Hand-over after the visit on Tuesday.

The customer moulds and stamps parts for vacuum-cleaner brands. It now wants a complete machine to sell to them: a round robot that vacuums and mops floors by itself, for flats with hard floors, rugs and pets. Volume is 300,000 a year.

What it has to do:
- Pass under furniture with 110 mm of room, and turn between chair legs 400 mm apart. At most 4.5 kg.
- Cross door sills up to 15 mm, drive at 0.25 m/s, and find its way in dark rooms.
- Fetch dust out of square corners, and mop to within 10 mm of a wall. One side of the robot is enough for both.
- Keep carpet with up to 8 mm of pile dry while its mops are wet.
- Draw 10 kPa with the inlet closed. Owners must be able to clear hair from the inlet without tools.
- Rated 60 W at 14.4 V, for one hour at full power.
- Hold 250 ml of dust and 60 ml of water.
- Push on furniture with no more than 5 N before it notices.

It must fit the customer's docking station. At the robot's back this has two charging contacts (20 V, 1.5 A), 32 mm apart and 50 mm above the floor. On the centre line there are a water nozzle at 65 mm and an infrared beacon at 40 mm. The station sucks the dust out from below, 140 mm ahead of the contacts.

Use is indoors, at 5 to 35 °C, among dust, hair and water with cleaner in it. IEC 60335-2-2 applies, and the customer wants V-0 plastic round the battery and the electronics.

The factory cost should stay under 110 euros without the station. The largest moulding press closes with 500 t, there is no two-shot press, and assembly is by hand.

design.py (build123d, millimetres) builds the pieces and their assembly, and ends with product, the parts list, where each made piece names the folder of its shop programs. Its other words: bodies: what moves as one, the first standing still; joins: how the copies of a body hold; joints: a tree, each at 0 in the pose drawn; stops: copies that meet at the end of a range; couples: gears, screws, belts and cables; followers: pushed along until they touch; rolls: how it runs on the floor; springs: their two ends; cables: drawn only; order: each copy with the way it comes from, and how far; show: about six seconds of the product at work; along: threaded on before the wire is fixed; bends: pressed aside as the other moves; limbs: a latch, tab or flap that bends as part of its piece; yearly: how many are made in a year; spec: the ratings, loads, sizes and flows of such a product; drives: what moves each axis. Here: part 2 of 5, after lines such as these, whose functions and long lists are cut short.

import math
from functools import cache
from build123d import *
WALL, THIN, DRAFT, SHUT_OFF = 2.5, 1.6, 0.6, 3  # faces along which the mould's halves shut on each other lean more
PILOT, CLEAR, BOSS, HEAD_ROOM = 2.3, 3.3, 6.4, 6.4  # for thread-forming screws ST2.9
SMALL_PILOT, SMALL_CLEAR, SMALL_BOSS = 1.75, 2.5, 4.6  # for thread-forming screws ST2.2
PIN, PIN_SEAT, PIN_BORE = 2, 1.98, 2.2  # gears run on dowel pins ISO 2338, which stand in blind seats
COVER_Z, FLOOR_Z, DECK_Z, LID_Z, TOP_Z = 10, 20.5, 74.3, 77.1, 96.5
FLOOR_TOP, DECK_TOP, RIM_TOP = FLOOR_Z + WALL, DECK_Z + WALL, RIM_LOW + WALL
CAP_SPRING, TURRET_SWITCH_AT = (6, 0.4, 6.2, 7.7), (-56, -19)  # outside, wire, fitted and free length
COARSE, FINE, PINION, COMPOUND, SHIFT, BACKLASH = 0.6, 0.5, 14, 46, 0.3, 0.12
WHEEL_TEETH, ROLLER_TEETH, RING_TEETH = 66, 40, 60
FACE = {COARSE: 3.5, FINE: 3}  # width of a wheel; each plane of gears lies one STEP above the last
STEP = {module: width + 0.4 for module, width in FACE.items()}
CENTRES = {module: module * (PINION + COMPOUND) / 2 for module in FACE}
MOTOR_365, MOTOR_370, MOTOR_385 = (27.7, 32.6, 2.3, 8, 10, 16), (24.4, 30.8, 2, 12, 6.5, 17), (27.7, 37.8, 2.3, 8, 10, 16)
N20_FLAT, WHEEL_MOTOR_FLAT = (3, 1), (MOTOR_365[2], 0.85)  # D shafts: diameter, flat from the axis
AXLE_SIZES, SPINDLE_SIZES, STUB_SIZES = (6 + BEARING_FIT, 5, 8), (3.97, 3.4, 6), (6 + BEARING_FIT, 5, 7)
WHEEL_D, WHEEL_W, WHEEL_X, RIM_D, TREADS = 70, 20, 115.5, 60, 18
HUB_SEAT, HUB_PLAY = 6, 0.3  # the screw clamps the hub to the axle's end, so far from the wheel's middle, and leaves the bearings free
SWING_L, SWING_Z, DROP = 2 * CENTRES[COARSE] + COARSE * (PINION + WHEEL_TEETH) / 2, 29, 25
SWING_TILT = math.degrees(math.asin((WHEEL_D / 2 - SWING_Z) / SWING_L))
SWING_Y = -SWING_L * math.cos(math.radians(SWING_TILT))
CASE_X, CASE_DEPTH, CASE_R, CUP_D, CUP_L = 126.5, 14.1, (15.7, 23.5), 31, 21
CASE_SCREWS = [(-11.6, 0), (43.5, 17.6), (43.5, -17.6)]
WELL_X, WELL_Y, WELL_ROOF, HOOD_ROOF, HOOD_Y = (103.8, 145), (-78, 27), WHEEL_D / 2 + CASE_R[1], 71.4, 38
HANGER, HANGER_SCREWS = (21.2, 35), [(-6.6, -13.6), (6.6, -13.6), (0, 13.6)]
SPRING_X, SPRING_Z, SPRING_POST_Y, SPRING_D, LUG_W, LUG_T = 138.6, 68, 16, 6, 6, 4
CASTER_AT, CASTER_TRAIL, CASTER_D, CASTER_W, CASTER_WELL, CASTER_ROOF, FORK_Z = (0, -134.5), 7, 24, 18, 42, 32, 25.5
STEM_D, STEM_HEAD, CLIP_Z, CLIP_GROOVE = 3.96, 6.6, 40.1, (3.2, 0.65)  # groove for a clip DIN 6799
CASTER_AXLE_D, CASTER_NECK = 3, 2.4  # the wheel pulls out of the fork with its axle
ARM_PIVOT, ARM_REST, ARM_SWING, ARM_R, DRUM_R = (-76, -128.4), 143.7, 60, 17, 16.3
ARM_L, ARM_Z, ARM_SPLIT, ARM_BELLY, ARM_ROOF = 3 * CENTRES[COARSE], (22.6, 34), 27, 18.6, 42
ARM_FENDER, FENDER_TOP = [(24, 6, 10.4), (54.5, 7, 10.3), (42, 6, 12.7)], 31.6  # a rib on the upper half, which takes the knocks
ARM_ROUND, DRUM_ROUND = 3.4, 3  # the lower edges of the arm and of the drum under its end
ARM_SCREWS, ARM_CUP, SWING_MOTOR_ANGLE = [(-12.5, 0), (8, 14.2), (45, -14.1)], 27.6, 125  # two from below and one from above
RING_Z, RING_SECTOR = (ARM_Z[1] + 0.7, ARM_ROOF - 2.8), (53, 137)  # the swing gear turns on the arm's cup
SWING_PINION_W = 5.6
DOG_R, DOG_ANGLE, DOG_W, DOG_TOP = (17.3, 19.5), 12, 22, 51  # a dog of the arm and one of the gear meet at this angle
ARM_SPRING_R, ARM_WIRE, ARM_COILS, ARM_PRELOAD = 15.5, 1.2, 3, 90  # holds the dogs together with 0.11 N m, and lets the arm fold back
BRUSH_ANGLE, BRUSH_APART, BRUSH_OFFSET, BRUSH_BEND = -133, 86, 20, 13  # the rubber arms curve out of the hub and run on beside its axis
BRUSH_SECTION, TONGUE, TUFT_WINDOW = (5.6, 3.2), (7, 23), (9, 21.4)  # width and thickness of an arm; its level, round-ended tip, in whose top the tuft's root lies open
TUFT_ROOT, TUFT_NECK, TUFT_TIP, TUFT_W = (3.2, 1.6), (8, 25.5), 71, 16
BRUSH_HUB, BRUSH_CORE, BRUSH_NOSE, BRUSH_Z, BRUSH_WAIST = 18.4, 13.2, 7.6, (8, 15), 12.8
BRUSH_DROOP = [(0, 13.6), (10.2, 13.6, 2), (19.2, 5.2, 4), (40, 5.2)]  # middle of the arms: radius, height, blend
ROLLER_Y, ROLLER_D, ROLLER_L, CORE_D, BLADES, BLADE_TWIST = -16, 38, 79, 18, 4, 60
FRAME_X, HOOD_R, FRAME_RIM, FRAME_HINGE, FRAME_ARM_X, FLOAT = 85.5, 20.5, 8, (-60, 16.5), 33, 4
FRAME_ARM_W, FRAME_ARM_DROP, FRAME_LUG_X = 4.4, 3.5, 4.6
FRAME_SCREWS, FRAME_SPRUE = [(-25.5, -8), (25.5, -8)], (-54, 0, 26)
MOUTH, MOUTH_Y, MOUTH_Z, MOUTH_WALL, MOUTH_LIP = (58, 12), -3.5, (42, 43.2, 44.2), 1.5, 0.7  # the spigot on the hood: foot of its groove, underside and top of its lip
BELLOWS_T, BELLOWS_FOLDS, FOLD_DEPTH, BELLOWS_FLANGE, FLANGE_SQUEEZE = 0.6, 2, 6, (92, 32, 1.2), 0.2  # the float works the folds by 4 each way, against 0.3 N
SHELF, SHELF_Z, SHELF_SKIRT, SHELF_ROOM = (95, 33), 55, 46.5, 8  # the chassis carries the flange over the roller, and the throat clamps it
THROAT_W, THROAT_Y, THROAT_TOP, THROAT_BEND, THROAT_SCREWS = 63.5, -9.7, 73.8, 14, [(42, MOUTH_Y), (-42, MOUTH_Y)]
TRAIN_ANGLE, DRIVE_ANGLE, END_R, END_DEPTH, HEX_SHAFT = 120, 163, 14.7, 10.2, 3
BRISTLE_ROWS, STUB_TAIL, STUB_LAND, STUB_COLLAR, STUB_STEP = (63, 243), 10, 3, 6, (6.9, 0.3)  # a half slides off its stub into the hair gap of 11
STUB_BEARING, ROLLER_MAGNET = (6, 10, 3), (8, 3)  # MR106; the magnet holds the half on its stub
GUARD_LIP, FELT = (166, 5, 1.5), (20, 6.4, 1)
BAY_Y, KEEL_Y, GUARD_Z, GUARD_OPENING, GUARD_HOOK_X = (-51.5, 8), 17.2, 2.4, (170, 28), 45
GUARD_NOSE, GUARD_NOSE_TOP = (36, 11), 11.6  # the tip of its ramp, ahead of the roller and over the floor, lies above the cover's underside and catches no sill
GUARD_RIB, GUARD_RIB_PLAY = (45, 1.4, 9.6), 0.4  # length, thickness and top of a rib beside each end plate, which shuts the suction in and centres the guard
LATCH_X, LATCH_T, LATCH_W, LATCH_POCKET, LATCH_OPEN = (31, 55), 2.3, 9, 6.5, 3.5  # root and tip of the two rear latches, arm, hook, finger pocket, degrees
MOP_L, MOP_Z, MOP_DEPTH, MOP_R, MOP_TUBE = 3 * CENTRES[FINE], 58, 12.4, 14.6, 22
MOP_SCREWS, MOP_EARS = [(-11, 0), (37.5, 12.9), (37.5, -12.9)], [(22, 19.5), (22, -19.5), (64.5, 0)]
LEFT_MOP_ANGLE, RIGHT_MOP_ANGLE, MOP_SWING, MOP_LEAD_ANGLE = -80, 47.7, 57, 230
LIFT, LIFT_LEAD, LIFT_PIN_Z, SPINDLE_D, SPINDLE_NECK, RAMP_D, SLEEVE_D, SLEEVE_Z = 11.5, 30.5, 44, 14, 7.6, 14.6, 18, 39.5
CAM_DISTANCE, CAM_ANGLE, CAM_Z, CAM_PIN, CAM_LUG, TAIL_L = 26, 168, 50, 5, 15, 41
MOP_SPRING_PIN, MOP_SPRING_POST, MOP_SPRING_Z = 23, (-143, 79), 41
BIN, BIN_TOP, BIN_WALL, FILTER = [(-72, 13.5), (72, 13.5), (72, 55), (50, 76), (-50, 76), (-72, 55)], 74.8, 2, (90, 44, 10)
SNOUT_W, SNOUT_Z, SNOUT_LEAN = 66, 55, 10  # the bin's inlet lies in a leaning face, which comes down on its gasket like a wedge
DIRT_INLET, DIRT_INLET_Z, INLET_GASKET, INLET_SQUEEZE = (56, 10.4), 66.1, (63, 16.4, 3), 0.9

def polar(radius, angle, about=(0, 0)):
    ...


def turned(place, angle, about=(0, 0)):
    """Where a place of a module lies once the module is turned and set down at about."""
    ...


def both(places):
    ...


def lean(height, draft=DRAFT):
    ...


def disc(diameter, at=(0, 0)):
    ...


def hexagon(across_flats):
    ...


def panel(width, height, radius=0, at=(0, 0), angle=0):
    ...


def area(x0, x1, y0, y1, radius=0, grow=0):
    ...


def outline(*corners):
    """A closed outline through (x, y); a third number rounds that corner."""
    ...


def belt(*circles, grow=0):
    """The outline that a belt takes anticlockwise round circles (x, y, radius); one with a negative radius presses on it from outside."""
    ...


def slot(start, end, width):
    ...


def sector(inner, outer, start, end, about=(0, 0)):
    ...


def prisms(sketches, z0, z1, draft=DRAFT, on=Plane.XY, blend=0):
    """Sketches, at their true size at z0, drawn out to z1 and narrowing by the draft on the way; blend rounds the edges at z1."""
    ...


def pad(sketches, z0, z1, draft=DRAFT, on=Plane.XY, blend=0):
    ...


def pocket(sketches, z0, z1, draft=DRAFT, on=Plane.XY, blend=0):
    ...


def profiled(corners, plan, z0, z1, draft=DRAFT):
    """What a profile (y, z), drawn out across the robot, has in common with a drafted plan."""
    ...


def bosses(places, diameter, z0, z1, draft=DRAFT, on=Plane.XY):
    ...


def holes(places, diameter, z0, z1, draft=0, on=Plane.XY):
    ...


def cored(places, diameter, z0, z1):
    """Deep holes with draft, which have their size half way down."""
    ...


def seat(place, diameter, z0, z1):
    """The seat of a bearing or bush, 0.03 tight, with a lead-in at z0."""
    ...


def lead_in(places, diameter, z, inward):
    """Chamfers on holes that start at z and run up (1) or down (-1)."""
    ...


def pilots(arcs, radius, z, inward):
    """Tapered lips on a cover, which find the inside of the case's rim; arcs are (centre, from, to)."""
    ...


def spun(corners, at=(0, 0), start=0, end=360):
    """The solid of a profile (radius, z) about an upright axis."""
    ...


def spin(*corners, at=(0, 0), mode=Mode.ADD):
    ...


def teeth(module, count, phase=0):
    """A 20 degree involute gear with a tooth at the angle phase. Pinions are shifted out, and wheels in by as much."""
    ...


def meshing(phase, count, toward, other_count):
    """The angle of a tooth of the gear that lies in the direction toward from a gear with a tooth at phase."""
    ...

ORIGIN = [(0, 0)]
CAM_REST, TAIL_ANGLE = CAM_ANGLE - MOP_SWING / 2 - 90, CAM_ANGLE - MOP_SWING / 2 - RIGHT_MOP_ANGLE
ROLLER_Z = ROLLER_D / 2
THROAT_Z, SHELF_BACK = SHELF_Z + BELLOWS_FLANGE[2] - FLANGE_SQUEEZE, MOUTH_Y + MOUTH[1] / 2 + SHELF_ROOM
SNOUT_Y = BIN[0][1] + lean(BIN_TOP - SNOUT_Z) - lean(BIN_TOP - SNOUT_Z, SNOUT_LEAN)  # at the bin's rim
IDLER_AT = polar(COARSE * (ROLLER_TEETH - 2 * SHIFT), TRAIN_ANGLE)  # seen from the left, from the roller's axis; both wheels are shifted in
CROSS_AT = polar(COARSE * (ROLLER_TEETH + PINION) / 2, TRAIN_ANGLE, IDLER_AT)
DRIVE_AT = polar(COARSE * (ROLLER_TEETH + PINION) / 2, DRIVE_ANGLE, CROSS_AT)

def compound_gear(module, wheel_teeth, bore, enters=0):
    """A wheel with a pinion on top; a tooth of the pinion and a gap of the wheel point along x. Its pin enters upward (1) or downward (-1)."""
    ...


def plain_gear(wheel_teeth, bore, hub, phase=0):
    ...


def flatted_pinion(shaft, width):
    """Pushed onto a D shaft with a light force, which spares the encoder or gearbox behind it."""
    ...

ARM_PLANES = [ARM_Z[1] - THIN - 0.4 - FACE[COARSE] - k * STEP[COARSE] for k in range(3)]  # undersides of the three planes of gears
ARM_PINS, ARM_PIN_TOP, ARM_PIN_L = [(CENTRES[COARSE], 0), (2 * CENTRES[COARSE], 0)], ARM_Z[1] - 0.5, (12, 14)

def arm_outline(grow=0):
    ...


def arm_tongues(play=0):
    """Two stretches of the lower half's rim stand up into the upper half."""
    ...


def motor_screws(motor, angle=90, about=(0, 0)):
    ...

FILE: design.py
@cache
def make_brush_arm_top():
    top, inside = ARM_Z[1], ARM_Z[1] - THIN
    with BuildPart() as arm:
        pad(arm_outline(), ARM_SPLIT, top, 1.5, blend=1.2)
        pad(belt(*ARM_FENDER), ARM_SPLIT, FENDER_TOP, 1.5)
        pad(belt(*ARM_FENDER, grow=-lean(FENDER_TOP - ARM_SPLIT, 1.5)), FENDER_TOP, top - 0.2, 50)
        # the motor's cup is the arm's upper journal and carries the swing gear
        bosses(ORIGIN, ARM_CUP + 3, top, RING_Z[0] - 0.05, 0)
        bosses(ORIGIN, ARM_CUP + 0.15, top, DOG_TOP, 0.7)
        dog = DOG_ANGLE - DOG_W - ARM_REST, DOG_ANGLE - ARM_REST
        pad(sector(ARM_R - THIN, DOG_R[1], *dog), ARM_SPLIT, top, 0.5)
        pad(sector(DOG_R[0], DOG_R[1] - 0.07, dog[0] + 0.25, dog[1] - 0.25), top, DOG_TOP, 0.5)
        pocket(arm_outline(-THIN), ARM_SPLIT, inside, 1.5, blend=0.6)
        pocket(arm_tongues(0.1), ARM_SPLIT, ARM_SPLIT + 1.1, 0)
        holes(ORIGIN, MOTOR_370[0] + 0.7, DOG_TOP, top, 0.7)
        bosses(ARM_SCREWS[2:], SMALL_BOSS, inside, ARM_SPLIT)
        bosses(ARM_SCREWS[:2], SMALL_BOSS + 1.6, inside, ARM_SPLIT)
        bosses(ARM_PINS[:1], 5, inside, inside - 0.3)
        bosses(ARM_PINS[1:], 5, inside, ARM_PLANES[0] - 0.3)
        bosses(ARM_PINS, 3.6, top, top + 0.5)
        bosses([(ARM_L, 0)], 11, inside, ARM_PLANES[0] - 0.2)
        seat((ARM_L, 0), 8, ARM_PLANES[0] - 0.2, ARM_PLANES[0] + 3.8)  # sintered bush 4 x 8 x 4
        cored(ARM_SCREWS[:2], SMALL_PILOT, ARM_SPLIT, top - 1.2)
        cored(ARM_SCREWS[2:], SMALL_CLEAR, ARM_SPLIT, top)
        holes(ARM_PINS, PIN_SEAT, ARM_SPLIT, ARM_PIN_TOP)
        lead_in(ARM_PINS[1:], PIN_SEAT, ARM_PLANES[0] - 0.3, 1)
        holes(ORIGIN, MOTOR_370[4] + 0.1, inside, top)
        holes(motor_screws(MOTOR_370), 2.8, inside, top)
    return arm.part


@cache
def make_brush_arm_bottom():
    low, hub = ARM_Z[0], (ARM_L, 0)
    drum = lambda grow: belt((*ARM_PINS[1], 7.5), (*hub, DRUM_R - 0.1), grow=grow)
    with BuildPart() as arm:
        pad(arm_outline(), ARM_SPLIT, low, 1.5, blend=ARM_ROUND)
        pad(drum(0), ARM_SPLIT, ARM_BELLY, 1.5, blend=DRUM_ROUND)
        bosses([hub], 11.4, ARM_BELLY, BRUSH_Z[1] + 0.25, 2)
        bosses(ORIGIN, 7, low, low - 7)  # lower journal, in the bottom cover
        pocket(arm_outline(-THIN), ARM_SPLIT, low + THIN, 1.5, blend=1.2)
        pocket(drum(-THIN + 0.05), ARM_SPLIT, ARM_BELLY + THIN, 1.5, blend=0.7)
        pad(arm_tongues(), ARM_SPLIT, ARM_SPLIT + 1, 5)
        add([boss & prisms(arm_outline(-0.5), ARM_SPLIT, low + 0.5, 1.5, blend=ARM_ROUND - 0.5)[0] for boss in prisms([disc(SMALL_BOSS + 2.6, place) for place in ARM_SCREWS[:2]], low + 1, ARM_SPLIT)])
        bosses(ARM_SCREWS[2:], SMALL_BOSS - 0.1, ARM_SPLIT, ARM_BELLY + 0.5)
        holes(ORIGIN, 3.6, low + THIN, low - 5.4, 1)
        seat(hub, 8, ARM_BELLY + THIN, ARM_BELLY + THIN - 4)  # sintered bush 4 x 8 x 4
        holes([hub], 4.4, BRUSH_Z[1], ARM_BELLY)
        for place, length, gear in zip(ARM_PINS, ARM_PIN_L, ARM_PLANES[1:]):
            foot = ARM_PIN_TOP - length - 0.05
            bosses([place], 4.6, gear - 0.1, foot - 1.05, 0)
            holes([place], PIN + 0.03, gear, foot)
            lead_in([place], PIN, gear - 0.1, -1)
        cored(ARM_SCREWS[2:], SMALL_PILOT, ARM_SPLIT, ARM_BELLY + 1.8)
        holes(ARM_SCREWS[:2], SMALL_CLEAR, low, ARM_SPLIT)
        holes(ARM_SCREWS[:2], SMALL_BOSS, low, ARM_SPLIT - 2, 1)
    return arm.part


def tuft_place(k):
    """Where a tuft lies in the side brush."""
    return Rot(0, 0, k * BRUSH_APART) * Pos(0, BRUSH_OFFSET, BRUSH_DROOP[-1][1])


def tuft_neck():
    """The bundle's fused root, over which the rubber is moulded."""
    return prisms(panel(*TUFT_ROOT), *TUFT_NECK, 0, Plane.YZ)[0]


@cache
def make_bristle_tuft():
    strands, start, drop = 9, TUFT_NECK[1] - 0.5, BRUSH_DROOP[-1][1] - 0.7
    with BuildPart() as tuft:
        add(tuft_neck())
        for k in range(strands):  # bundles of nylon bristles, fanning out toward the floor
            across, tip = k / (strands - 1) - 0.5, TUFT_TIP - 0.1 * (k - strands // 2) ** 2
            stations = ((start, TUFT_ROOT[0] - 0.9, 0.8, 0), (start + 14, 5.2, 1.1, -0.4 * drop), (tip, TUFT_W - 1.7, 1.7, -drop))
            loft([Plane.YZ.offset(x) * panel(width, 0.9 + 0.05 * (k % 2) + 0.03 * k, at=(across * spread, z)).face() for x, spread, width, z in stations], ruled=True)
    return tuft.part


def brush_hub_body():
    """A cone under a waist with six teeth, which key it in the soft brush."""
    (low, top), radius, nose = BRUSH_Z, BRUSH_CORE / 2, BRUSH_NOSE / 2
    with BuildPart() as body:
        spin((0, low), (nose, low), (radius - 0.03, low + radius - nose), (radius, BRUSH_WAIST), (radius - 0.03, top), (0, top))
        pad([sector(radius - 0.5, radius + 0.7, angle, angle + 30) for angle in range(0, 360, 60)], BRUSH_WAIST, top - 0.6, 0)
    return body.part


@cache
def make_brush_hub():
    """The hard core of the side brush."""
    low, top = BRUSH_Z
    with BuildPart() as hub:
        add(brush_hub_body())
        pocket(disc(BRUSH_CORE - 2.8) - disc(7.4), top, low + 3.6, 2)
        pocket(hexagon(SPINDLE_SIZES[1] + 0.05), top, low + 3, 0)
        lead_in(ORIGIN, SPINDLE_SIZES[1] + 0.2, top, -1)
        holes(ORIGIN, 2.2, low, top)
        holes(ORIGIN, 4.8, low, low + 1.6)
    return hub.part


def brush_rubber():
    """A dished hub, whose rim keeps hair from the bush, and two arms that curve down from it."""
    (width, thickness), radius, rim, level = BRUSH_SECTION, BRUSH_HUB / 2, ARM_BELLY - 1.5, BRUSH_DROOP[-1][1]
    foot, bend = BRUSH_WAIST - 1.6, (TONGUE[0], BRUSH_OFFSET - BRUSH_BEND)
    faces = [[(r, z + side * thickness / 2, *blend) for r, z, *blend in BRUSH_DROOP] for side in (-1, 1)]
    band = spun(faces[0] + faces[1][::-1], start=-60, end=300)
    curve = sector(BRUSH_BEND - width / 2, BRUSH_BEND + width / 2, 90, 205, bend)
    plan = curve + slot((TONGUE[0] + width / 2, BRUSH_OFFSET), (TONGUE[1] - width / 2, BRUSH_OFFSET), width) + panel(width / 2, width, at=(TONGUE[0] + width / 4, BRUSH_OFFSET))
    with BuildPart() as rubber:
        spin((0, foot), (radius - 2, foot), (radius, foot + 2), (radius, foot + 2.8), (radius - 0.2, rim, 1), (0, rim))
        add([arm & band for arm in prisms([Rot(0, 0, k * BRUSH_APART) * plan for k in (0, 1)], level - thickness, rim, 0)])
        holes(ORIGIN, BRUSH_CORE - 0.8, rim, BRUSH_Z[1], 2)
        window = area(*TUFT_WINDOW, BRUSH_OFFSET - TUFT_ROOT[0] / 2 + 0.1, BRUSH_OFFSET + TUFT_ROOT[0] / 2 - 0.1, 0.8)
        pocket([Rot(0, 0, k * BRUSH_APART) * window for k in (0, 1)], level + TUFT_ROOT[1] / 2, level + thickness, 0)
    return rubber.part


@cache
def make_side_brush():
    with BuildPart() as brush:
        add(brush_rubber())
        add([brush_hub_body(), *[tuft_place(k) * tuft_neck() for k in (0, 1)]], mode=Mode.SUBTRACT)
    return brush.part


@cache
def make_brush_gear():
    return plain_gear(COMPOUND, hexagon(SPINDLE_SIZES[2] - 0.04), 10.5, meshing(ARM_REST, PINION, ARM_REST, COMPOUND) - BRUSH_ANGLE)


@cache
def make_brush_spindle():
    journal, tail, collar = SPINDLE_SIZES
    with BuildPart() as spindle:
        bosses(ORIGIN, journal, BRUSH_Z[1], ARM_PLANES[0] + 3.5, 0)
        chamfer(spindle.faces().sort_by(Axis.Z)[-1].edges(), 0.3)
        pad(hexagon(collar), ARM_PLANES[2], ARM_PLANES[2] + FACE[COARSE], 0)
        pad(hexagon(tail), BRUSH_Z[0] + 3, BRUSH_Z[1], 0)
        holes(ORIGIN, 2, BRUSH_Z[0] + 3, BRUSH_Z[0] + 9)  # M2
    return spindle.part


@cache
def make_swing_pinion():
    return flatted_pinion(N20_FLAT, SWING_PINION_W)


@cache
def make_swing_gear():
    """Its dog pushes the arm in."""
    (low, top), root = RING_Z, COARSE * (RING_TEETH / 2 - 1.55)
    with BuildPart() as gear:
        bosses(ORIGIN, 2 * root - 0.1, low, top, 0)
        pad(sector(root - 1, root + 3, *RING_SECTOR) & teeth(COARSE, RING_TEETH, SWING_MOTOR_ANGLE + 180 / RING_TEETH), low, top, 0)
        pad(sector(root - 1, DOG_R[1], DOG_ANGLE, DOG_ANGLE + DOG_W), low, top, 0)
        pad(sector(*DOG_R, DOG_ANGLE, DOG_ANGLE + DOG_W), top, DOG_TOP, 0.5)
        holes(ORIGIN, ARM_CUP + 0.45, low, top, 0.7)
    return gear.part


ARM_SPRING_BEND, ARM_SPRING_LEG, ARM_SPRING_Z, ARM_SPRING_PITCH = 2, 3, ARM_ROOF + WALL + 0.7, ARM_WIRE + 0.3
ARM_SPRING_HEEL = math.sqrt(ARM_SPRING_R * (ARM_SPRING_R + 2 * ARM_SPRING_BEND))  # where a leg's straight starts, from the axis
ARM_SPRING_LAP = math.degrees(math.atan(ARM_SPRING_BEND / ARM_SPRING_HEEL))  # from a leg to the start of the coil
ARM_SPRING_LEGS = [DOG_ANGLE + side * (DOG_W + math.degrees((ARM_WIRE / 2 - draft) / ARM_SPRING_HEEL)) for side, draft in ((-1, 0.2), (1, 0.1))]
ARM_SPRING_WRAP = 360 * ARM_COILS + ARM_SPRING_LEGS[1] - ARM_SPRING_LEGS[0] - 2 * ARM_SPRING_LAP
ARM_SPRING_ENDS_Z = ARM_SPRING_Z, ARM_SPRING_Z + ARM_SPRING_PITCH * ARM_SPRING_WRAP / 360


@cache
def make_brush_arm_spring():
    """A torsion spring round the cup, with a leg behind each dog."""
    start, rise = ARM_SPRING_LEGS[0] + ARM_SPRING_LAP, ARM_SPRING_ENDS_Z[1] - ARM_SPRING_Z
    with BuildPart() as spring:
        with BuildLine() as path:
            coil = [(*polar(ARM_SPRING_R, start + ARM_SPRING_WRAP * k / 48), ARM_SPRING_Z + rise * k / 48) for k in range(49)]
            for first_point in range(0, 48, 2):
                ThreePointArc(*coil[first_point:first_point + 3])
            for angle, z, end_of_coil in zip(ARM_SPRING_LEGS, ARM_SPRING_ENDS_Z, (coil[0], coil[-1])):
                leg = Line((*polar(ARM_SPRING_HEEL + ARM_SPRING_LEG, angle), z), (*polar(ARM_SPRING_HEEL, angle), z))
                TangentArc(leg @ 1, end_of_coil, tangent=leg % 1)
        wire = path.wire()
        sweep(Plane(wire @ 0, z_dir=wire % 0) * disc(ARM_WIRE).face(), wire, transition=Transition.TRANSFORMED)
    return spring.part


# Drive wheels. In the swing arm x runs from the pivot to the axle, and z outward from the motor's face.

CASE_PLANES, PIN_FOOT = [2.4 + k * STEP[COARSE] for k in range(3)], 1
CASE_PINS, AXLE = [(CENTRES[COARSE], 0), (2 * CENTRES[COARSE], 0)], (SWING_L, 0)
AXLE_BEARINGS, WHEEL_MIDDLE = (-9, CASE_PLANES[2] - 5.3), WHEEL_X - CASE_X  # two 686, 6 x 13 x 5


def case_outline(grow=0):
    return belt((0, 0, CASE_R[0]), (*AXLE, CASE_R[1]), grow=grow)


def wheel_case():
    up, reach = 90 - SWING_TILT, SPRING_Z - SWING_Z
    with BuildPart() as case:
        pad(case_outline(), CASE_DEPTH, 0)
        pad(panel(reach - 10, LUG_W, 1, polar((reach + 16) / 2, up), up), CASE_DEPTH, CASE_DEPTH - LUG_T)  # lug for the spring
        pad(outline(*[turned(place, up) for place in ((12, -9), (28, -2.9), (28, 2.9), (12, 9))]), CASE_DEPTH, CASE_DEPTH - LUG_T + 0.2)  # its gusset
        pocket(case_outline(-THIN), CASE_DEPTH, 2, blend=0.8)
        bosses(ORIGIN, CUP_D, 0, -CUP_L, 0.7)  # the cup round the motor is the arm's journal
        holes(ORIGIN, MOTOR_365[0] + 0.7, -CUP_L, 0, DRAFT)
        bosses([AXLE], 17, 2, AXLE_BEARINGS[1] + 5)
        bosses([AXLE], 17, 0, AXLE_BEARINGS[0])
        bosses(CASE_PINS[:1], 5, 2, CASE_PLANES[0] - 0.1)
        bosses(CASE_PINS[1:], 5.2, 2, CASE_PLANES[1] - 0.1)
        bosses(CASE_SCREWS, SMALL_BOSS + 1, 2, CASE_DEPTH)
        seat(AXLE, 13, AXLE_BEARINGS[0], AXLE_BEARINGS[0] + 5)
        seat(AXLE, 13, AXLE_BEARINGS[1] + 5, AXLE_BEARINGS[1])
        cored([AXLE], 11.6, AXLE_BEARINGS[1], AXLE_BEARINGS[0] + 5)
        holes(CASE_PINS, PIN_SEAT, PIN_FOOT, CASE_DEPTH)
        lead_in(CASE_PINS[1:], PIN_SEAT, CASE_PLANES[1] - 0.1, -1)
        cored(CASE_SCREWS, SMALL_PILOT, CASE_DEPTH, CASE_DEPTH - 7)
        holes(ORIGIN, MOTOR_365[4] + 0.1, 0, 2)
        holes(motor_screws(MOTOR_365), 2.8, 0, 2)
        holes([polar(reach, up)], 2.4, CASE_DEPTH, CASE_DEPTH - LUG_T)
    return case.part


@cache
def make_left_wheel_case():
    return wheel_case()


@cache
def make_right_wheel_case():
    with BuildPart() as case:
        add(mirror(wheel_case(), Plane.XZ, mode=Mode.PRIVATE))
    return case.part


@cache
def make_wheel_case_cover():
    with BuildPart() as cover:
        pad(case_outline(-0.1), CASE_DEPTH, CASE_DEPTH + THIN, 1)
        bosses(CASE_PINS[:1], 5, CASE_DEPTH, CASE_PLANES[2] - 0.3)
        bosses(CASE_PINS[1:], 5, CASE_DEPTH, CASE_DEPTH - 0.3, 0)
        bosses(ORIGIN, 4, CASE_DEPTH + THIN, WELL_X[1] - CASE_X - 0.4, 0)  # takes the thrust against the well
        bosses(CASE_PINS, 4.4, CASE_DEPTH + THIN, PIN_FOOT + 15.2)
        pilots([((0, 0), 100, 150), ((0, 0), 210, 260)], CASE_R[0] - THIN, CASE_DEPTH, -1)
        pilots([(AXLE, -80, 80)], CASE_R[1] - THIN, CASE_DEPTH, -1)
        holes(CASE_PINS, PIN + 0.05, CASE_PLANES[1], PIN_FOOT + 14.1)
        lead_in(CASE_PINS[:1], PIN, CASE_PLANES[2] - 0.3, 1)
        lead_in(CASE_PINS[1:], PIN, CASE_DEPTH - 0.3, 1)
        holes(CASE_SCREWS, SMALL_CLEAR, CASE_DEPTH, CASE_DEPTH + THIN)
    return cover.part


@cache
def make_wheel_gear():
    return plain_gear(WHEEL_TEETH, hexagon(AXLE_SIZES[2] - 0.04), 13)


@cache
def make_wheel_axle():
    (journal, tail, collar), head, end = AXLE_SIZES, AXLE_BEARINGS[1] + 5, WHEEL_MIDDLE - HUB_SEAT
    with BuildPart() as axle:
        bosses(ORIGIN, journal, AXLE_BEARINGS[0], head, 0)
        pad(hexagon(collar), head, CASE_PLANES[2] + FACE[COARSE], 0)
        pad(hexagon(tail), end, AXLE_BEARINGS[0], 0)
        holes(ORIGIN, 3, end, end + 6)  # M3
    return axle.part


def wheel_rim():
    half, radius = WHEEL_W / 2 - 0.4, RIM_D / 2
    return spun([(0, -half), (radius - 0.2, -half), (radius, -1), (radius + 1, -0.9), (radius + 1, 0.9), (radius, 1), (radius - 0.2, half), (0, half)])


@cache
def make_wheel_hub():
    half, web = WHEEL_W / 2 - 0.4, -WHEEL_W / 2 + 2.4
    with BuildPart() as hub:
        add(wheel_rim())
        pocket(disc(RIM_D - 4), half, web, 1, blend=1)
        pad([panel(RIM_D - 4, 1.3, angle=angle) for angle in (0, 60, 120)], web, 0, 1)
        bosses(ORIGIN, 10, web, 0.5, 1)
        bosses(ORIGIN, 8.2, 0.5, AXLE_BEARINGS[0] - WHEEL_MIDDLE - HUB_PLAY, 0)  # ends short of the inner ring
        pocket(hexagon(AXLE_SIZES[1] + 0.1), AXLE_BEARINGS[0] - WHEEL_MIDDLE, -HUB_SEAT, 0.5)
        holes(ORIGIN, 6.2, -half, web)
        holes(ORIGIN, 3.3, -half, 0)
    return hub.part


@cache
def make_tyre():
    root, pitch = WHEEL_D / 2 - 2, 360 / TREADS
    with BuildPart() as tyre:
        spin((RIM_D / 2 - 2, 0.4 - WHEEL_W / 2), (root - 0.3, 0.4 - WHEEL_W / 2), (root, 0), (root - 0.3, WHEEL_W / 2 - 0.4), (RIM_D / 2 - 2, WHEEL_W / 2 - 0.4))
        for side in (1, -1):  # two staggered rows of blocks
            block = prisms(sector(root - 1, WHEEL_D / 2, -0.31 * pitch, 0.31 * pitch), 0, side * (WHEEL_W / 2 - 0.8), 1.5)[0]
            add([Rot(0, 0, (k + (1 + side) / 4) * pitch + 90) * block for k in range(TREADS)])
        add(wheel_rim(), mode=Mode.SUBTRACT)
    return tyre.part


def hanger_core():
    return prisms(disc(CUP_D + 0.3), HANGER[0] / 2 + 0.4, -HANGER[0] / 2 - 0.2, 0.7, Plane.YZ)


@cache
def make_wheel_hanger():
    """The swing arm's bearing, screwed up against the roof of the well."""
    (length, width), top = HANGER, WELL_ROOF - SWING_Z
    barrel = prisms(disc(width), -length, length, 0, Plane.YZ)[0]
    with BuildPart() as hanger:
        pad(panel(length, width), 0, top)
        add(barrel & prisms(panel(length, width + 2), 0, -width)[0])
        with BuildPart(mode=Mode.PRIVATE) as room:
            pad(panel(length - 4, width - 4.4, 1), top, 12)
            pocket([slot((x, y), (x * 1.3, y * 1.15), BOSS - 0.8) for x, y in HANGER_SCREWS], 12, top + 1)
            add(barrel, mode=Mode.SUBTRACT)
        add(room.part, mode=Mode.SUBTRACT)
        holes(HANGER_SCREWS, PILOT + 0.1, top, top - 17.5, DRAFT)
        add(hanger_core(), mode=Mode.SUBTRACT)
    return hanger.part


def coil_spring(diameter, wire, length):
    with BuildPart() as spring:
        pad(disc(diameter) - disc(diameter - 2 * wire), 0, length, 0)
    return spring.part


@cache
def make_cap_spring():
    return coil_spring(*CAP_SPRING[:3])


WHEEL_SPRING = (SPRING_D, 0.8, SPRING_POST_Y - SWING_Y - LUG_W)  # outside, wire, fitted length: 8 N at the wheel, less than its load while the pads press


@cache
def make_wheel_spring():
    return coil_spring(*WHEEL_SPRING)


# Caster

def caster_axle_cores():
    """A keyhole in each cheek: flared mouth, neck, seat, and a slit that lets the jaws spring."""
    y, z, neck = CASTER_TRAIL, CASTER_D / 2, CASTER_NECK / 2
    mouth = outline((y - neck, z), (y - neck, z - 1.8), (y - neck - 1.5, z - 7), (y + neck + 1.5, z - 7), (y + neck, z - 1.8), (y + neck, z))
    keyhole = mouth + disc(CASTER_AXLE_D - 0.04, (y, z)) + slot((y, z), (y, z + 8), 1.2)
    return [prisms(keyhole, side * CASTER_W / 2, side * CASTER_W, 0, Plane.YZ)[0] for side in (1, -1)]


@cache
def make_caster_fork():
    profile = outline((-14, FORK_Z), (-10, 17), (CASTER_TRAIL + 4, 5.5, 4), (CASTER_TRAIL + 6.5, FORK_Z))
    with BuildPart() as fork:
        bosses(ORIGIN, CASTER_WELL - 3, FORK_Z, FORK_Z + 2.2, 2)
        bosses(ORIGIN, 9, FORK_Z + 2.2, CASTER_ROOF - 2, 2)
        for side in (1, -1):  # cheeks, sloping in front to ride over sills
            add(prisms(profile, -20, 20, 0, Plane.YZ)[0] & prisms(panel(3, 40, at=(side * (CASTER_W / 2 + 1.7), 0)), FORK_Z, 0)[0])
        holes(ORIGIN, STEM_D - 0.04, FORK_Z, CASTER_ROOF)
        add(caster_axle_cores(), mode=Mode.SUBTRACT)
    return fork.part


@cache
def make_caster_wheel():
    half, radius = CASTER_W / 2, CASTER_D / 2
    with BuildPart() as wheel:
        with BuildSketch(Plane.XZ):
            with BuildLine():
                ThreePointArc((radius - 2.8, -half), (radius, 0), (radius - 2.8, half))
                Polyline((radius - 2.8, half), (radius - 3.75, half), (radius - 3.9, 1), (3.7, 1), (3.4, half), (1.7, half), (1.6, 0), (1.7, -half), (3.4, -half), (3.7, -1), (radius - 3.9, -1), (radius - 3.75, -half), (radius - 2.8, -half))
            make_face()
        revolve()
    return wheel.part


@cache
def make_caster_stem():
    shank, head, root, above = STEM_D / 2, STEM_HEAD / 2, CLIP_GROOVE[0] / 2, CLIP_Z + CLIP_GROOVE[1]
    with BuildPart() as stem:
        spin((0, FORK_Z - 1.2), (head, FORK_Z - 1.2, 0.3), (head, FORK_Z), (shank, FORK_Z), (shank, CLIP_Z), (root, CLIP_Z), (root, above), (shank, above), (shank, CLIP_Z + 2), (shank - 0.3, CLIP_Z + 2.4), (0, CLIP_Z + 2.4))
    return stem.part


# Main roller. The frame and the guard are drawn about the roller's axis; in the end cases x runs rearward, y up and z along the axis.

END_PLANES = [2.4, 2.4 + STEP[COARSE]]
STUB_END = END_DEPTH + STUB_BEARING[2]
END_SCREWS = [turned(place, TRAIN_ANGLE) for place in ((12, 11.8), (12, -11.8), (32.1, -12.7))]
RIM_FOOT, HINGE_AT, FLANGE_Y = FRAME_RIM - ROLLER_Z, (FRAME_HINGE[0] - ROLLER_Y, FRAME_HINGE[1] - ROLLER_Z), HOOD_R + 8.2


def hood_outline(radius):
    """The frame's section: a half round on two walls that lean in."""
    foot = radius + lean(-RIM_FOOT, 1)
    with BuildSketch() as section:
        with BuildLine():
            CenterArc((0, 0), radius, 1, 178)
            Polyline(polar(radius, 179), (-foot, RIM_FOOT), (foot, RIM_FOOT), polar(radius, 1))
        make_face()
    return section.sketch


def mouth_outline(grow=0):
    half = (MOUTH[0] - MOUTH[1]) / 2
    return slot((-half, MOUTH_Y), (half, MOUTH_Y), MOUTH[1] + 2 * grow)


def frame_screw_cores():
    return [core for side in (1, -1) for core in prisms([disc(SMALL_PILOT, place) for place in FRAME_SCREWS], side * FRAME_X, side * (FRAME_X - 6.5), 0, Plane.YZ)]


@cache
def make_roller_frame():
    (hinge_y, hinge_z), reach = HINGE_AT, BAY_Y[0] - FRAME_HINGE[0]
    arm_top = FLOOR_Z - ROLLER_Z - lean(reach, FLOAT)  # the arms meet the chassis floor at both ends of the float
    arm = outline((hinge_y - reach, arm_top), (hinge_y - reach + 0.1, hinge_z - FRAME_ARM_DROP), (-FLANGE_Y - 0.1, hinge_z - FRAME_ARM_DROP), (-FLANGE_Y, RIM_FOOT), (-HOOD_R, RIM_FOOT), (-HOOD_R, arm_top))
    (groove, lip, top), on_floor = MOUTH_Z, Plane((0, -ROLLER_Y, -ROLLER_Z))
    with BuildPart() as frame:
        pad(hood_outline(HOOD_R + 2), -FRAME_X, FRAME_X, 0, Plane.YZ)
        pad(panel(2 * FRAME_X, 2 * FLANGE_Y), RIM_FOOT, RIM_FOOT + 2, 0)
        pad([panel(7.5, 6.6, at=(side * (FRAME_X - 3.75), math.copysign(FLANGE_Y - 3.3, y))) for side in (1, -1) for y, _ in FRAME_SCREWS], RIM_FOOT + 2, RIM_FOOT + 5.6, 1)
        # spigot for the bellows, with a lip that keeps its collar
        pad(mouth_outline(MOUTH_WALL + MOUTH_LIP + 0.1), groove, ROLLER_Z + 4, -DRAFT, on_floor)
        pad(mouth_outline(MOUTH_WALL), groove, lip, 0, on_floor)
        pad(mouth_outline(MOUTH_WALL + MOUTH_LIP), lip, top, 20, on_floor)
        bosses([FRAME_SPRUE[:2]], 4, HOOD_R + 1, FRAME_SPRUE[2], 3)  # takes the sprue
        for side in (1, -1):
            add(prisms(arm, -FRAME_X, FRAME_X, 0, Plane.YZ)[0] & prisms(panel(FRAME_ARM_W, 140, at=(side * FRAME_ARM_X, 0)), RIM_FOOT, HOOD_R)[0])
            pad(disc(4, HINGE_AT), side * FRAME_ARM_X - FRAME_LUG_X - 2, side * FRAME_ARM_X + FRAME_LUG_X + 2, 0, Plane.YZ)
        pocket(hood_outline(HOOD_R), -FRAME_X, FRAME_X, 0, Plane.YZ)
        pocket(mouth_outline(), top, ROLLER_Z + 4, -DRAFT, on_floor)
        add(frame_screw_cores(), mode=Mode.SUBTRACT)
    return frame.part


GUARD_NUBS = both([(23, 22), (64, 22)])

def guard_windows():
    """Under the front hooks, for the mould's steel; and the finger pockets, which cut the latches free."""
    half, (root, tip) = FLANGE_Y + 0.3, LATCH_X
    front, rear = half - LATCH_POCKET, half + THIN + 1
    corners = [(root, half), (root, front, 1.5), (tip + 1.2, front, 1.5), (tip + 1.2, rear), (tip, rear), (tip, half)]
    return [window for s in (1, -1) for window in (panel(11, 1.8, at=(s * GUARD_HOOK_X, 0.9 - half)), outline(*[(s * x, *rest) for x, *rest in corners]))]


def nose_back():
    """The upper face of the guard's ramp (y, z), from its root to its tip."""
    tip, crest = -GUARD_NOSE[0], GUARD_NOSE_TOP - ROLLER_Z
    return [(tip + 4.2, RIM_FOOT + 2), (tip + 1.8, crest), (tip - 0.05, crest)]


@cache
def make_roller_guard():
    """It hooks over the frame's flange in front. Behind, two latches spring back when a finger pushes their tabs."""
    low, top, half, length = GUARD_Z - ROLLER_Z, RIM_FOOT + 2, FLANGE_Y + 0.3, FRAME_X + 15.6
    outside = [(half + THIN, top), (half + THIN - 0.1, RIM_FOOT - 0.6), (21, low)]
    inside = [(half, top), (half, RIM_FOOT), (half - 3, RIM_FOOT), (half - 3.1, RIM_FOOT - 1.3), (20.6, low + THIN)]
    section = lambda corners: outline(*corners, *[(-y, z) for y, z in corners[::-1]])
    hook = [(half + 1.2, top), (half + 1.1, top + 2.6), (half + 0.2, top + 2.6), (half - 0.9, top + 0.6), (half - 0.9, top + 0.05), (half, top + 0.05), (half, top)]
    nose = outline((-half - THIN + 0.1, RIM_FOOT - 0.6), (-half - THIN + 0.1, top), *nose_back(), (-GUARD_NOSE[0], GUARD_NOSE[1] - ROLLER_Z))
    (root, tip), (rib_length, rib_t, rib_top) = LATCH_X, GUARD_RIB
    with BuildPart() as guard:
        add(prisms(section(outside) + nose, -length - 1, length + 1, 0, Plane.YZ)[0] & prisms(panel(2 * length, 80), GUARD_NOSE_TOP - ROLLER_Z, low, 1)[0])
        body = guard.part
        add(prisms(section(inside), -length, length, 0, Plane.YZ)[0] & prisms(panel(2 * (length - THIN), 70), top, low, 1)[0], mode=Mode.SUBTRACT)
        with BuildPart(mode=Mode.PRIVATE) as ribs:
            places = both([(FRAME_X + 2 + GUARD_RIB_PLAY + rib_t / 2, 0)])
            pad([panel(rib_t, rib_length, at=place) for place in places], low, rib_top - ROLLER_Z, 1)
            pad([panel(rib_t, 2 * half, at=place) for place in places], low, RIM_FOOT, 1)  # under the screw heads
            pocket(disc(2 * (END_R + GUARD_RIB_PLAY)), -length, length, 0, Plane.YZ)
            pocket(panel(2 * length, 10), top, low, 3)  # no feather edge under the end case
        add(ribs.part & body)
        pocket(panel(*GUARD_OPENING, 2), low, low + THIN, 0)
        pad([panel(7.5, 3.4, 1, place) for place in GUARD_NUBS], low + THIN, low - 0.6, 12)  # nubs that ride over rugs
        for s in (1, -1):
            pad(outline(*[(-y, z) for y, z in hook]), s * GUARD_HOOK_X - 5, s * GUARD_HOOK_X + 5, 0, Plane.YZ)
            add(body & prisms(area(s * (root - 1.4), s * (tip + 2.6), half - LATCH_POCKET - 1.4, half), low, RIM_FOOT)[0])  # the pocket's wall keeps the suction in
            pad(area(s * (root - 4), s * (tip + 0.2), half - 0.2, half + LATCH_T) - area(s * (root - 5), s * root, 0, half + 0.3), top, RIM_FOOT - 1.6, 1)  # arm
            pad(area(s * (tip - LATCH_W), s * (tip + 0.2), half - 0.2, half + THIN - 0.15), RIM_FOOT - 1.6, low + 0.8, 1)  # tab
            pad(outline(*hook), s * (tip - LATCH_W), s * tip, 0, Plane.YZ)
        pocket(guard_windows(), top, low - 1, -DRAFT)
    return guard.part


@cache
def make_guard_lip():
    with BuildPart() as lip:
        pad(panel(*GUARD_LIP[:2], 1), 0, GUARD_LIP[2], 0)
    return lip.part


def round_the_mouth(corners):
    """The solid of a profile (distance from the bore, z) that runs all round the mouth."""
    half, profile = (MOUTH[0] - MOUTH[1]) / 2, [(out + MOUTH[1] / 2, *rest) for out, *rest in corners]
    end, side = spun(profile, (half, 0), -90, 90), prisms(outline(*profile), -half, half, 0, Plane.YZ)[0]
    return [Pos(0, MOUTH_Y) * Rot(0, 0, angle) * solid for angle in (0, 180) for solid in (end, side)]


def fold_corners(side):
    """The outer (1) or inner (-1) face of the folds, upward."""
    foot, turns = MOUTH_Z[2] + 1.8, 2 * BELLOWS_FOLDS
    rise, corners = (SHELF_Z - 0.5 - foot) / turns, []
    for k in range(turns):
        outward = (-1) ** k
        out, bulge = (FOLD_DEPTH + outward * (FOLD_DEPTH - BELLOWS_T) + side * BELLOWS_T) / 2, side * outward * BELLOWS_T / 2
        corners += [(out, foot + k * rise + end * (0.75 + 0.85 * bulge), 0.65 + bulge) for end in (-1, 1)]
    return corners


def flange_outline():
    return panel(*BELLOWS_FLANGE[:2], 6, (0, MOUTH_Y))


@cache
def make_bellows():
    """Its collar is stretched over the lip of the roller frame's spigot, and its flange is clamped between chassis and throat; the folds take the float."""
    (groove, lip, top), ridge, flange = MOUTH_Z, MOUTH_WALL + MOUTH_LIP, SHELF_ROOM - 0.8
    collar = [(ridge, top + BELLOWS_T), (0.3, top + BELLOWS_T), (0.3, top), (ridge - 0.35, top), (ridge, lip), (MOUTH_WALL - 0.2, lip), (MOUTH_WALL - 0.2, groove), (ridge + 1.2, groove), (ridge + 1.2, top + 0.15)]
    with BuildPart() as bellows:
        add(round_the_mouth([*collar, *fold_corners(1), (flange, SHELF_Z), (flange, SHELF_Z + BELLOWS_T + 0.05), *fold_corners(-1)[::-1]]))
        pad(flange_outline() - mouth_outline(flange), SHELF_Z, SHELF_Z + BELLOWS_FLANGE[2], 0)
        holes(THROAT_SCREWS, SMALL_BOSS + 0.2, SHELF_Z, THROAT_Z + 1)
    return bellows.part


def snout_y(z, behind=0):
    """Where the bin's leaning face, or a face so far behind it, lies at a height."""
    return SNOUT_Y + lean(BIN_TOP - z, SNOUT_LEAN) + behind / math.cos(math.radians(SNOUT_LEAN))


def dirt_inlet_core(behind):
    """The opening through the wall that lies so far behind the bin's leaning face."""
    y, z = snout_y(DIRT_INLET_Z, behind), DIRT_INLET_Z - 0.2
    return prisms(panel(*DIRT_INLET, 3, (0, z)), -y - 3, -y + 3, 0, Plane.XZ)


THROAT_SEAT = INLET_SQUEEZE - INLET_GASKET[2]


@cache
def make_suction_throat():
    """An elbow from the bellows to the bin, with a leaning seat for the gasket."""
    def elbow(inset):
        front, top = THROAT_Y + inset, THROAT_TOP - inset
        corners = [(front, THROAT_Z), *[(snout_y(z, THROAT_SEAT - inset), z) for z in (THROAT_Z, top)], (front + 0.2, top, THROAT_BEND - inset)]
        return profiled(corners, panel(THROAT_W - 2 * inset, 60), THROAT_Z, top)

    with BuildPart() as throat:
        pad(flange_outline(), THROAT_Z, THROAT_Z + THIN, 0)
        add(elbow(0))
        add([elbow(THIN), *dirt_inlet_core(THROAT_SEAT - THIN / 2)], mode=Mode.SUBTRACT)
        holes(THROAT_SCREWS, SMALL_CLEAR, THROAT_Z, THROAT_Z + THIN)
    return throat.part


@cache
def make_inlet_gasket():
    with BuildPart() as gasket:
        pad(panel(*INLET_GASKET[:2], 3) - panel(*DIRT_INLET, 3), 0, INLET_GASKET[2], 0)
    return gasket.part


def end_outlines(motor, grow=0):
    return [slot((0, 0), CROSS_AT, 2 * (END_R + grow))] + [slot(CROSS_AT, DRIVE_AT, 2 * (END_R + grow))] * motor


def end_case(motor):
    with BuildPart() as case:
        pad(hood_outline(HOOD_R + 2) + [slot((y, z), (y * 0.8, z), 6) for y, z in FRAME_SCREWS] + end_outlines(motor, 0.2), 0, 2, 1)
        pad(end_outlines(motor), 2, END_DEPTH)
        pocket(end_outlines(motor, -1.7), END_DEPTH, 2)
        bosses(ORIGIN, STUB_BEARING[1] + 3.4, 2, STUB_COLLAR)
        bosses([IDLER_AT], 5.2, 2, END_PLANES[1] - 0.1)
        bosses([CROSS_AT], 9, 2, END_PLANES[1 - motor] - 0.35)
        bosses(END_SCREWS, SMALL_BOSS + 0.2, 2, END_DEPTH)
        seat((0, 0), STUB_BEARING[1], STUB_COLLAR, STUB_COLLAR - STUB_BEARING[2])  # bearing MR106
        holes(ORIGIN, 8.4, 0, STUB_COLLAR)
        holes([IDLER_AT], PIN_SEAT, PIN_FOOT, END_DEPTH)
        lead_in([IDLER_AT], PIN_SEAT, END_PLANES[1] - 0.1, -1)
        cored([CROSS_AT], 6.25, END_PLANES[1], 0)
        cored(END_SCREWS, SMALL_PILOT, END_DEPTH, END_DEPTH - 7)
        holes(FRAME_SCREWS, SMALL_CLEAR, 0, 2)
        if motor:
            holes([DRIVE_AT], MOTOR_385[4] + 0.1, 0, 2)
            holes(motor_screws(MOTOR_385, DRIVE_ANGLE + 90, DRIVE_AT), 2.8, 0, 2)
    return case.part


def end_cover(motor):
    with BuildPart() as cover:
        pad(end_outlines(motor, -0.1), END_DEPTH, END_DEPTH + THIN, 0)
        bosses(ORIGIN, STUB_BEARING[1] + 3.4, END_DEPTH + THIN, STUB_END + THIN, 3)
        seat((0, 0), STUB_BEARING[1], END_DEPTH, STUB_END)  # bearing MR106
        holes(ORIGIN, 8.4, STUB_END, STUB_END + 0.3)
        about, angle = (DRIVE_AT, DRIVE_ANGLE) if motor else (CROSS_AT, TRAIN_ANGLE)
        pilots([(about, angle - 85, angle + 85)], END_R - 1.7, END_DEPTH, -1)
        bosses([IDLER_AT], 4.4, END_DEPTH + THIN, PIN_FOOT + 11.4)
        holes([IDLER_AT], PIN + 0.05, END_DEPTH, PIN_FOOT + 10.1)
        holes([IDLER_AT], PIN + 0.5, END_DEPTH, END_DEPTH + 0.3, 40)
        holes([CROSS_AT], 6.2, END_DEPTH, END_DEPTH + THIN)
        holes(END_SCREWS, SMALL_CLEAR, END_DEPTH, END_DEPTH + THIN)
    return cover.part


@cache
def make_left_end_case():
    return end_case(True)


@cache
def make_left_end_cover():
    return end_cover(True)


@cache
def make_right_end_case():
    with BuildPart() as case:
        add(mirror(end_case(False), Plane.XY, mode=Mode.PRIVATE))
    return case.part


@cache
def make_right_end_cover():
    with BuildPart() as cover:
        add(mirror(end_cover(False), Plane.XY, mode=Mode.PRIVATE))
    return cover.part


def cross_gear(wheel):
    """A pinion on the cross shaft, with its journals; at the motor's end it carries the first wheel."""
    top = END_PLANES[1] + FACE[COARSE]
    with BuildPart() as gear:
        bosses(ORIGIN, 6, END_PLANES[0], 0, 0)
        if wheel:
            add(Pos(0, 0, END_PLANES[0]) * compound_gear(COARSE, ROLLER_TEETH, hexagon(2)))
        else:
            bosses(ORIGIN, 6, END_PLANES[1], END_PLANES[0], 0)
            pad(teeth(COARSE, PINION), END_PLANES[1], top, 0)
        bosses(ORIGIN, 6, top, END_DEPTH + THIN, 0)
        pocket(hexagon(HEX_SHAFT - 0.04), 0, END_DEPTH + THIN, 0)
    return gear.part


@cache
def make_cross_gear():
    return cross_gear(True)


@cache
def make_cross_pinion():
    return cross_gear(False)


CROSS_HALF = FRAME_X + END_DEPTH + 1


@cache
def make_cross_shaft():
    with BuildPart() as shaft:
        pad(hexagon(HEX_SHAFT), -CROSS_HALF, CROSS_HALF, 0)
    return shaft.part


@cache
def make_idler_gear():
    return plain_gear(ROLLER_TEETH, disc(PIN_BORE), 6.4)


@cache
def make_roller_gear():
    return plain_gear(ROLLER_TEETH, hexagon(STUB_SIZES[2] - 0.04), 12)


@cache
def make_roller_stub():
    journal, tail, collar = STUB_SIZES
    with BuildPart() as stub:
        bosses(ORIGIN, journal, -STUB_LAND - 1, STUB_END, 0)
        chamfer(stub.faces().sort_by(Axis.Z)[-1].edges(), 0.3)
        bosses(ORIGIN, STUB_STEP[0], STUB_COLLAR, END_DEPTH, 0)  # shoulders for the inner rings
        pad(hexagon(collar), STUB_COLLAR + STUB_STEP[1], END_DEPTH - STUB_STEP[1], 0)
        pad(hexagon(tail), -STUB_TAIL - 1, -STUB_LAND - 1, 0)
    return stub.part


def core_body():
    return prisms(disc(CORE_D), 0, ROLLER_L)[0]


@cache
def make_roller_core():
    """One half of the split roller; z runs from its driven end to the hair gap."""
    with BuildPart() as core:
        add(core_body())
        holes(ORIGIN, CORE_D - 4.4, ROLLER_L, STUB_TAIL + 2, DRAFT)
        holes(ORIGIN, ROLLER_MAGNET[0] + 0.1, STUB_TAIL + 2, STUB_TAIL)
        pocket(disc(CORE_D - 3.6) - disc(9.6), 0, STUB_TAIL - 1, 1)
        pocket(hexagon(STUB_SIZES[1] + 0.02), STUB_TAIL, STUB_LAND, -0.55)  # the stub bears at its tip, and with its round land in the mouth
        holes(ORIGIN, STUB_SIZES[0] + 0.035, 0, STUB_LAND)
        holes(ORIGIN, STUB_SIZES[0] + 0.6, 0, 0.3, 45)
    return core.part


def twisted(section, hand, start=0.5, end=ROLLER_L - 0.5):
    return Solid.extrude_linear_with_rotation(Pos(0, 0, start) * section.face(), (0, 0, start), (0, 0, end - start), hand * BLADE_TWIST)


def roller_blades(hand):
    with BuildPart() as blades:
        bosses(ORIGIN, CORE_D + 2.4, 0, ROLLER_L, 0)
        blade = twisted(outline((CORE_D / 2 + 0.3, -0.9), (ROLLER_D / 2 - 0.01, -0.5), (ROLLER_D / 2 - 0.01, 0.5), (CORE_D / 2 + 0.3, 0.9)), hand)
        add([Rot(0, 0, 360 * (k + 0.2) / BLADES) * blade for k in range(BLADES)])
        add(core_body(), mode=Mode.SUBTRACT)
    return blades.part


@cache
def make_left_roller_blades():
    return roller_blades(1)


@cache
def make_right_roller_blades():
    return roller_blades(-1)


def bristle_row(hand):
    with BuildPart() as row:
        add(twisted(sector(CORE_D / 2 + 1.25, ROLLER_D / 2 - 0.2, -5, 5), hand))
    return row.part


@cache
def make_left_bristle_row():
    return bristle_row(1)


@cache
def make_right_bristle_row():
    return bristle_row(-1)


@cache
def make_felt_seal():
    with BuildPart() as seal:
        pad(disc(FELT[0]) - disc(FELT[1]), 0, FELT[2], 0)
    return seal.part


# Mop drives: x runs from the motor to the pad's axis, and z is the height over the floor

MOP_PLANES = [MOP_Z + 2 + k * STEP[FINE] for k in range(3)]
MOP_PINS, MOP_OUT, MOP_TOP = [(CENTRES[FINE], 0), (2 * CENTRES[FINE], 0)], (MOP_L, 0), MOP_Z + MOP_DEPTH
MOP_PIN_Z = MOP_Z - 1.2
LIFT_TURN, SEAL_Z, SOCKET = 360 * LIFT / LIFT_LEAD, FLOOR_Z + 0.3, (9.6, 20)


def mop_outline(grow=0):
    return slot((0, 0), MOP_OUT, 2 * (MOP_R + grow))


def mop_case(swings):
    floor, tube_foot = MOP_Z + THIN, FLOOR_TOP if swings else MOP_Z - 8
    with BuildPart() as case:
        pad(mop_outline(), MOP_TOP, MOP_Z)
        if swings:  # the tail that the cam pushes, and the pin for the spring
            pad(panel(TAIL_L - 12, 3, 1, turned(((TAIL_L + 12) / 2, -CAM_PIN / 2 - 1.5), TAIL_ANGLE), TAIL_ANGLE), MOP_TOP, MOP_Z + 4, 0.5)
            bosses([(MOP_SPRING_PIN, 0)], 4, MOP_Z, MOP_SPRING_Z - 7, 0.5)
        else:
            pad([slot(ear, (min(ear[0], MOP_L), 0), BOSS + 2) for ear in MOP_EARS], MOP_TOP, MOP_TOP - 2.4, 0)
        bosses(MOP_SCREWS[1:], SMALL_BOSS + 0.4, MOP_TOP, MOP_Z)
        pocket(mop_outline(-THIN) - [disc(SMALL_BOSS + 0.2, place) for place in MOP_SCREWS], MOP_TOP, floor)
        bosses(ORIGIN, 2 * MOP_R - 0.7, MOP_Z, tube_foot, 0.7)
        bosses([MOP_OUT], MOP_TUBE, MOP_Z, SEAL_Z, 0.5)
        bosses([MOP_OUT], MOP_TUBE - 0.6, floor, MOP_PLANES[0] - 0.1, 0)
        bosses(MOP_PINS[:1], 5, floor, MOP_PLANES[1] - 0.1)
        bosses(MOP_PINS[1:], 5, floor, MOP_PLANES[0] - 0.1)
        bosses(MOP_PINS, 4.6, MOP_Z, MOP_PIN_Z - 1.4)
        holes(ORIGIN, MOTOR_370[0] + 0.3 + 2 * lean(MOP_Z - tube_foot), tube_foot, MOP_Z, DRAFT)
        holes([MOP_OUT], SLEEVE_D + 0.6, MOP_PLANES[0], SLEEVE_Z - 0.3, 0.5)
        holes([MOP_OUT], SPINDLE_D + 0.5, SLEEVE_Z, SEAL_Z + 3, 0.5)
        holes([MOP_OUT], 19, SEAL_Z, SEAL_Z + 3)  # lip seal 14 x 19 x 3
        holes(MOP_PINS, PIN_SEAT, MOP_TOP, MOP_PIN_Z)
        lead_in(MOP_PINS[:1], PIN_SEAT, MOP_PLANES[1] - 0.1, -1)
        lead_in(MOP_PINS[1:], PIN_SEAT, MOP_PLANES[0] - 0.1, -1)
        cored(MOP_SCREWS, SMALL_PILOT, MOP_TOP, MOP_TOP - 7)
        holes(ORIGIN, MOTOR_370[4] + 0.1, MOP_Z, floor)
        holes(motor_screws(MOTOR_370), 2.8, MOP_Z, floor)
        if swings:
            pocket(panel(8, 9, at=polar(MOP_R - 1.5, MOP_LEAD_ANGLE), angle=MOP_LEAD_ANGLE), tube_foot, tube_foot + 9)  # way for the motor's lead
        else:
            holes(MOP_EARS, CLEAR, MOP_TOP, MOP_Z)
    return case.part


@cache
def make_left_mop_case():
    return mop_case(False)


@cache
def make_right_mop_case():
    return mop_case(True)


@cache
def make_mop_cover():
    top = MOP_TOP + THIN
    with BuildPart() as cover:
        pad(mop_outline(-0.1) + [disc(SMALL_BOSS + 0.4, place) for place in MOP_SCREWS[1:]], MOP_TOP, top, 0)
        bosses(ORIGIN, 9, top, DECK_Z - 0.4, 3)  # the arm's upper journal, pointed to find its hole in the deck
        bosses(ORIGIN, 5, DECK_Z - 0.4, DECK_TOP - 0.9, 0)
        bosses(ORIGIN, 5, DECK_TOP - 0.9, DECK_TOP - 0.2, 45)
        pilots([((0, 0), 95, 150), ((0, 0), 210, 265), (MOP_OUT, -80, 80)], MOP_R - THIN, MOP_TOP, -1)
        holes(ORIGIN, 5, MOP_TOP, top + 1, 3)
        bosses(MOP_PINS[:1], 5, MOP_TOP, MOP_PLANES[2] + FACE[FINE] + 0.1)
        bosses(MOP_PINS[1:], 5, MOP_TOP, MOP_PLANES[2] - 0.3)
        bosses([MOP_OUT], 7.6, MOP_TOP, MOP_PLANES[2] + 0.2)
        holes(MOP_PINS, PIN + 0.05, MOP_PLANES[1], MOP_PIN_Z + 14.1)
        lead_in(MOP_PINS[:1], PIN, MOP_PLANES[2] + FACE[FINE] + 0.1, 1)
        lead_in(MOP_PINS[1:], PIN, MOP_PLANES[2] - 0.3, 1)
        holes([MOP_OUT], 3.7, MOP_PLANES[1], top)
        holes(MOP_SCREWS, SMALL_CLEAR, MOP_TOP, top)
    return cover.part


RAMP_BORE = SPINDLE_NECK + 0.5
RAMP_END, RAMP_GAP, RAMP_TOP = math.degrees(math.asin(PIN / RAMP_BORE)), 1.65, MOP_Z + 0.5


def above_ramp(hand, offset, play=0):
    """Two helical wedges: all that lies above the path of the spindle's pin, raised by offset."""
    start, end = play - RAMP_END, LIFT_TURN + RAMP_END - play
    angles = [start + (end - start) * k / 8 for k in range(9)]
    sections = [Rot(0, 0, hand * angle) * Plane.XZ.location * area(2.5, RAMP_D / 2 + 1, LIFT_PIN_Z + offset + LIFT_LEAD * angle / 360, MOP_TOP).face() for angle in angles]
    wedge = loft(sections, mode=Mode.PRIVATE).solid()
    return [wedge, Rot(0, 0, 180) * wedge]


def lift_ramp(hand):
    with BuildPart() as ramp:
        bosses(ORIGIN, RAMP_D + 0.04, SLEEVE_Z, RAMP_TOP, 0.5)
        holes(ORIGIN, RAMP_BORE + 0.2, SLEEVE_Z, RAMP_TOP, 0.5)
        add(above_ramp(hand, -RAMP_GAP), mode=Mode.SUBTRACT)
        foot = LIFT_PIN_Z - RAMP_GAP - LIFT_LEAD * RAMP_END / 360 + 0.6
        relief = outline((0, foot), (-hand * lean(RAMP_TOP - foot, 0.7), RAMP_TOP), (hand * 0.2, RAMP_TOP), (hand * 0.2, foot))  # draft on the two stops
        add([Rot(0, 0, turn - hand * RAMP_END) * prisms(relief, 3, RAMP_D, 0, Plane.YZ)[0] for turn in (0, 180)], mode=Mode.SUBTRACT)
    return ramp.part


def lift_sleeve(hand):
    """The last gear of the drive. Its ramps press the spindle down while it turns forward."""
    low, top = MOP_PLANES[0], MOP_PLANES[0] + FACE[FINE]
    with BuildPart() as sleeve:
        pad(teeth(FINE, COMPOUND, 180 / COMPOUND), low, top, 0)
        bosses(ORIGIN, SLEEVE_D + 0.35, low, SLEEVE_Z, 0.5)
        holes(ORIGIN, RAMP_D, SLEEVE_Z, RAMP_TOP, 0.5)
        ring = prisms(disc(RAMP_D + 0.6) - disc(RAMP_BORE - 0.2), RAMP_TOP + 0.5, SLEEVE_Z, 0.5)[0]
        add([wedge & ring for wedge in above_ramp(hand, RAMP_GAP, 0.5)])
        pocket(disc(SLEEVE_D - 2) - disc(5.4), top, low + 0.6, 5)
        bosses(ORIGIN, 5.2, top, MOP_PLANES[2] + 0.1, 0.5)
        bosses(ORIGIN, 3.5, MOP_PLANES[2], MOP_TOP + THIN, 0)
        holes(ORIGIN, 2.4, RAMP_TOP, MOP_PLANES[2] - 1.5, 1)
    return sleeve.part


@cache
def make_left_lift_ramp():
    return lift_ramp(1)


@cache
def make_right_lift_ramp():
    return lift_ramp(-1)


@cache
def make_left_lift_sleeve():
    return lift_sleeve(1)


@cache
def make_right_lift_sleeve():
    return lift_sleeve(-1)


def spindle_pin_core():
    return prisms(disc(PIN - 0.04, (0, LIFT_PIN_Z)), SPINDLE_NECK, -SPINDLE_NECK / 2 - 0.2, 0, Plane.YZ)
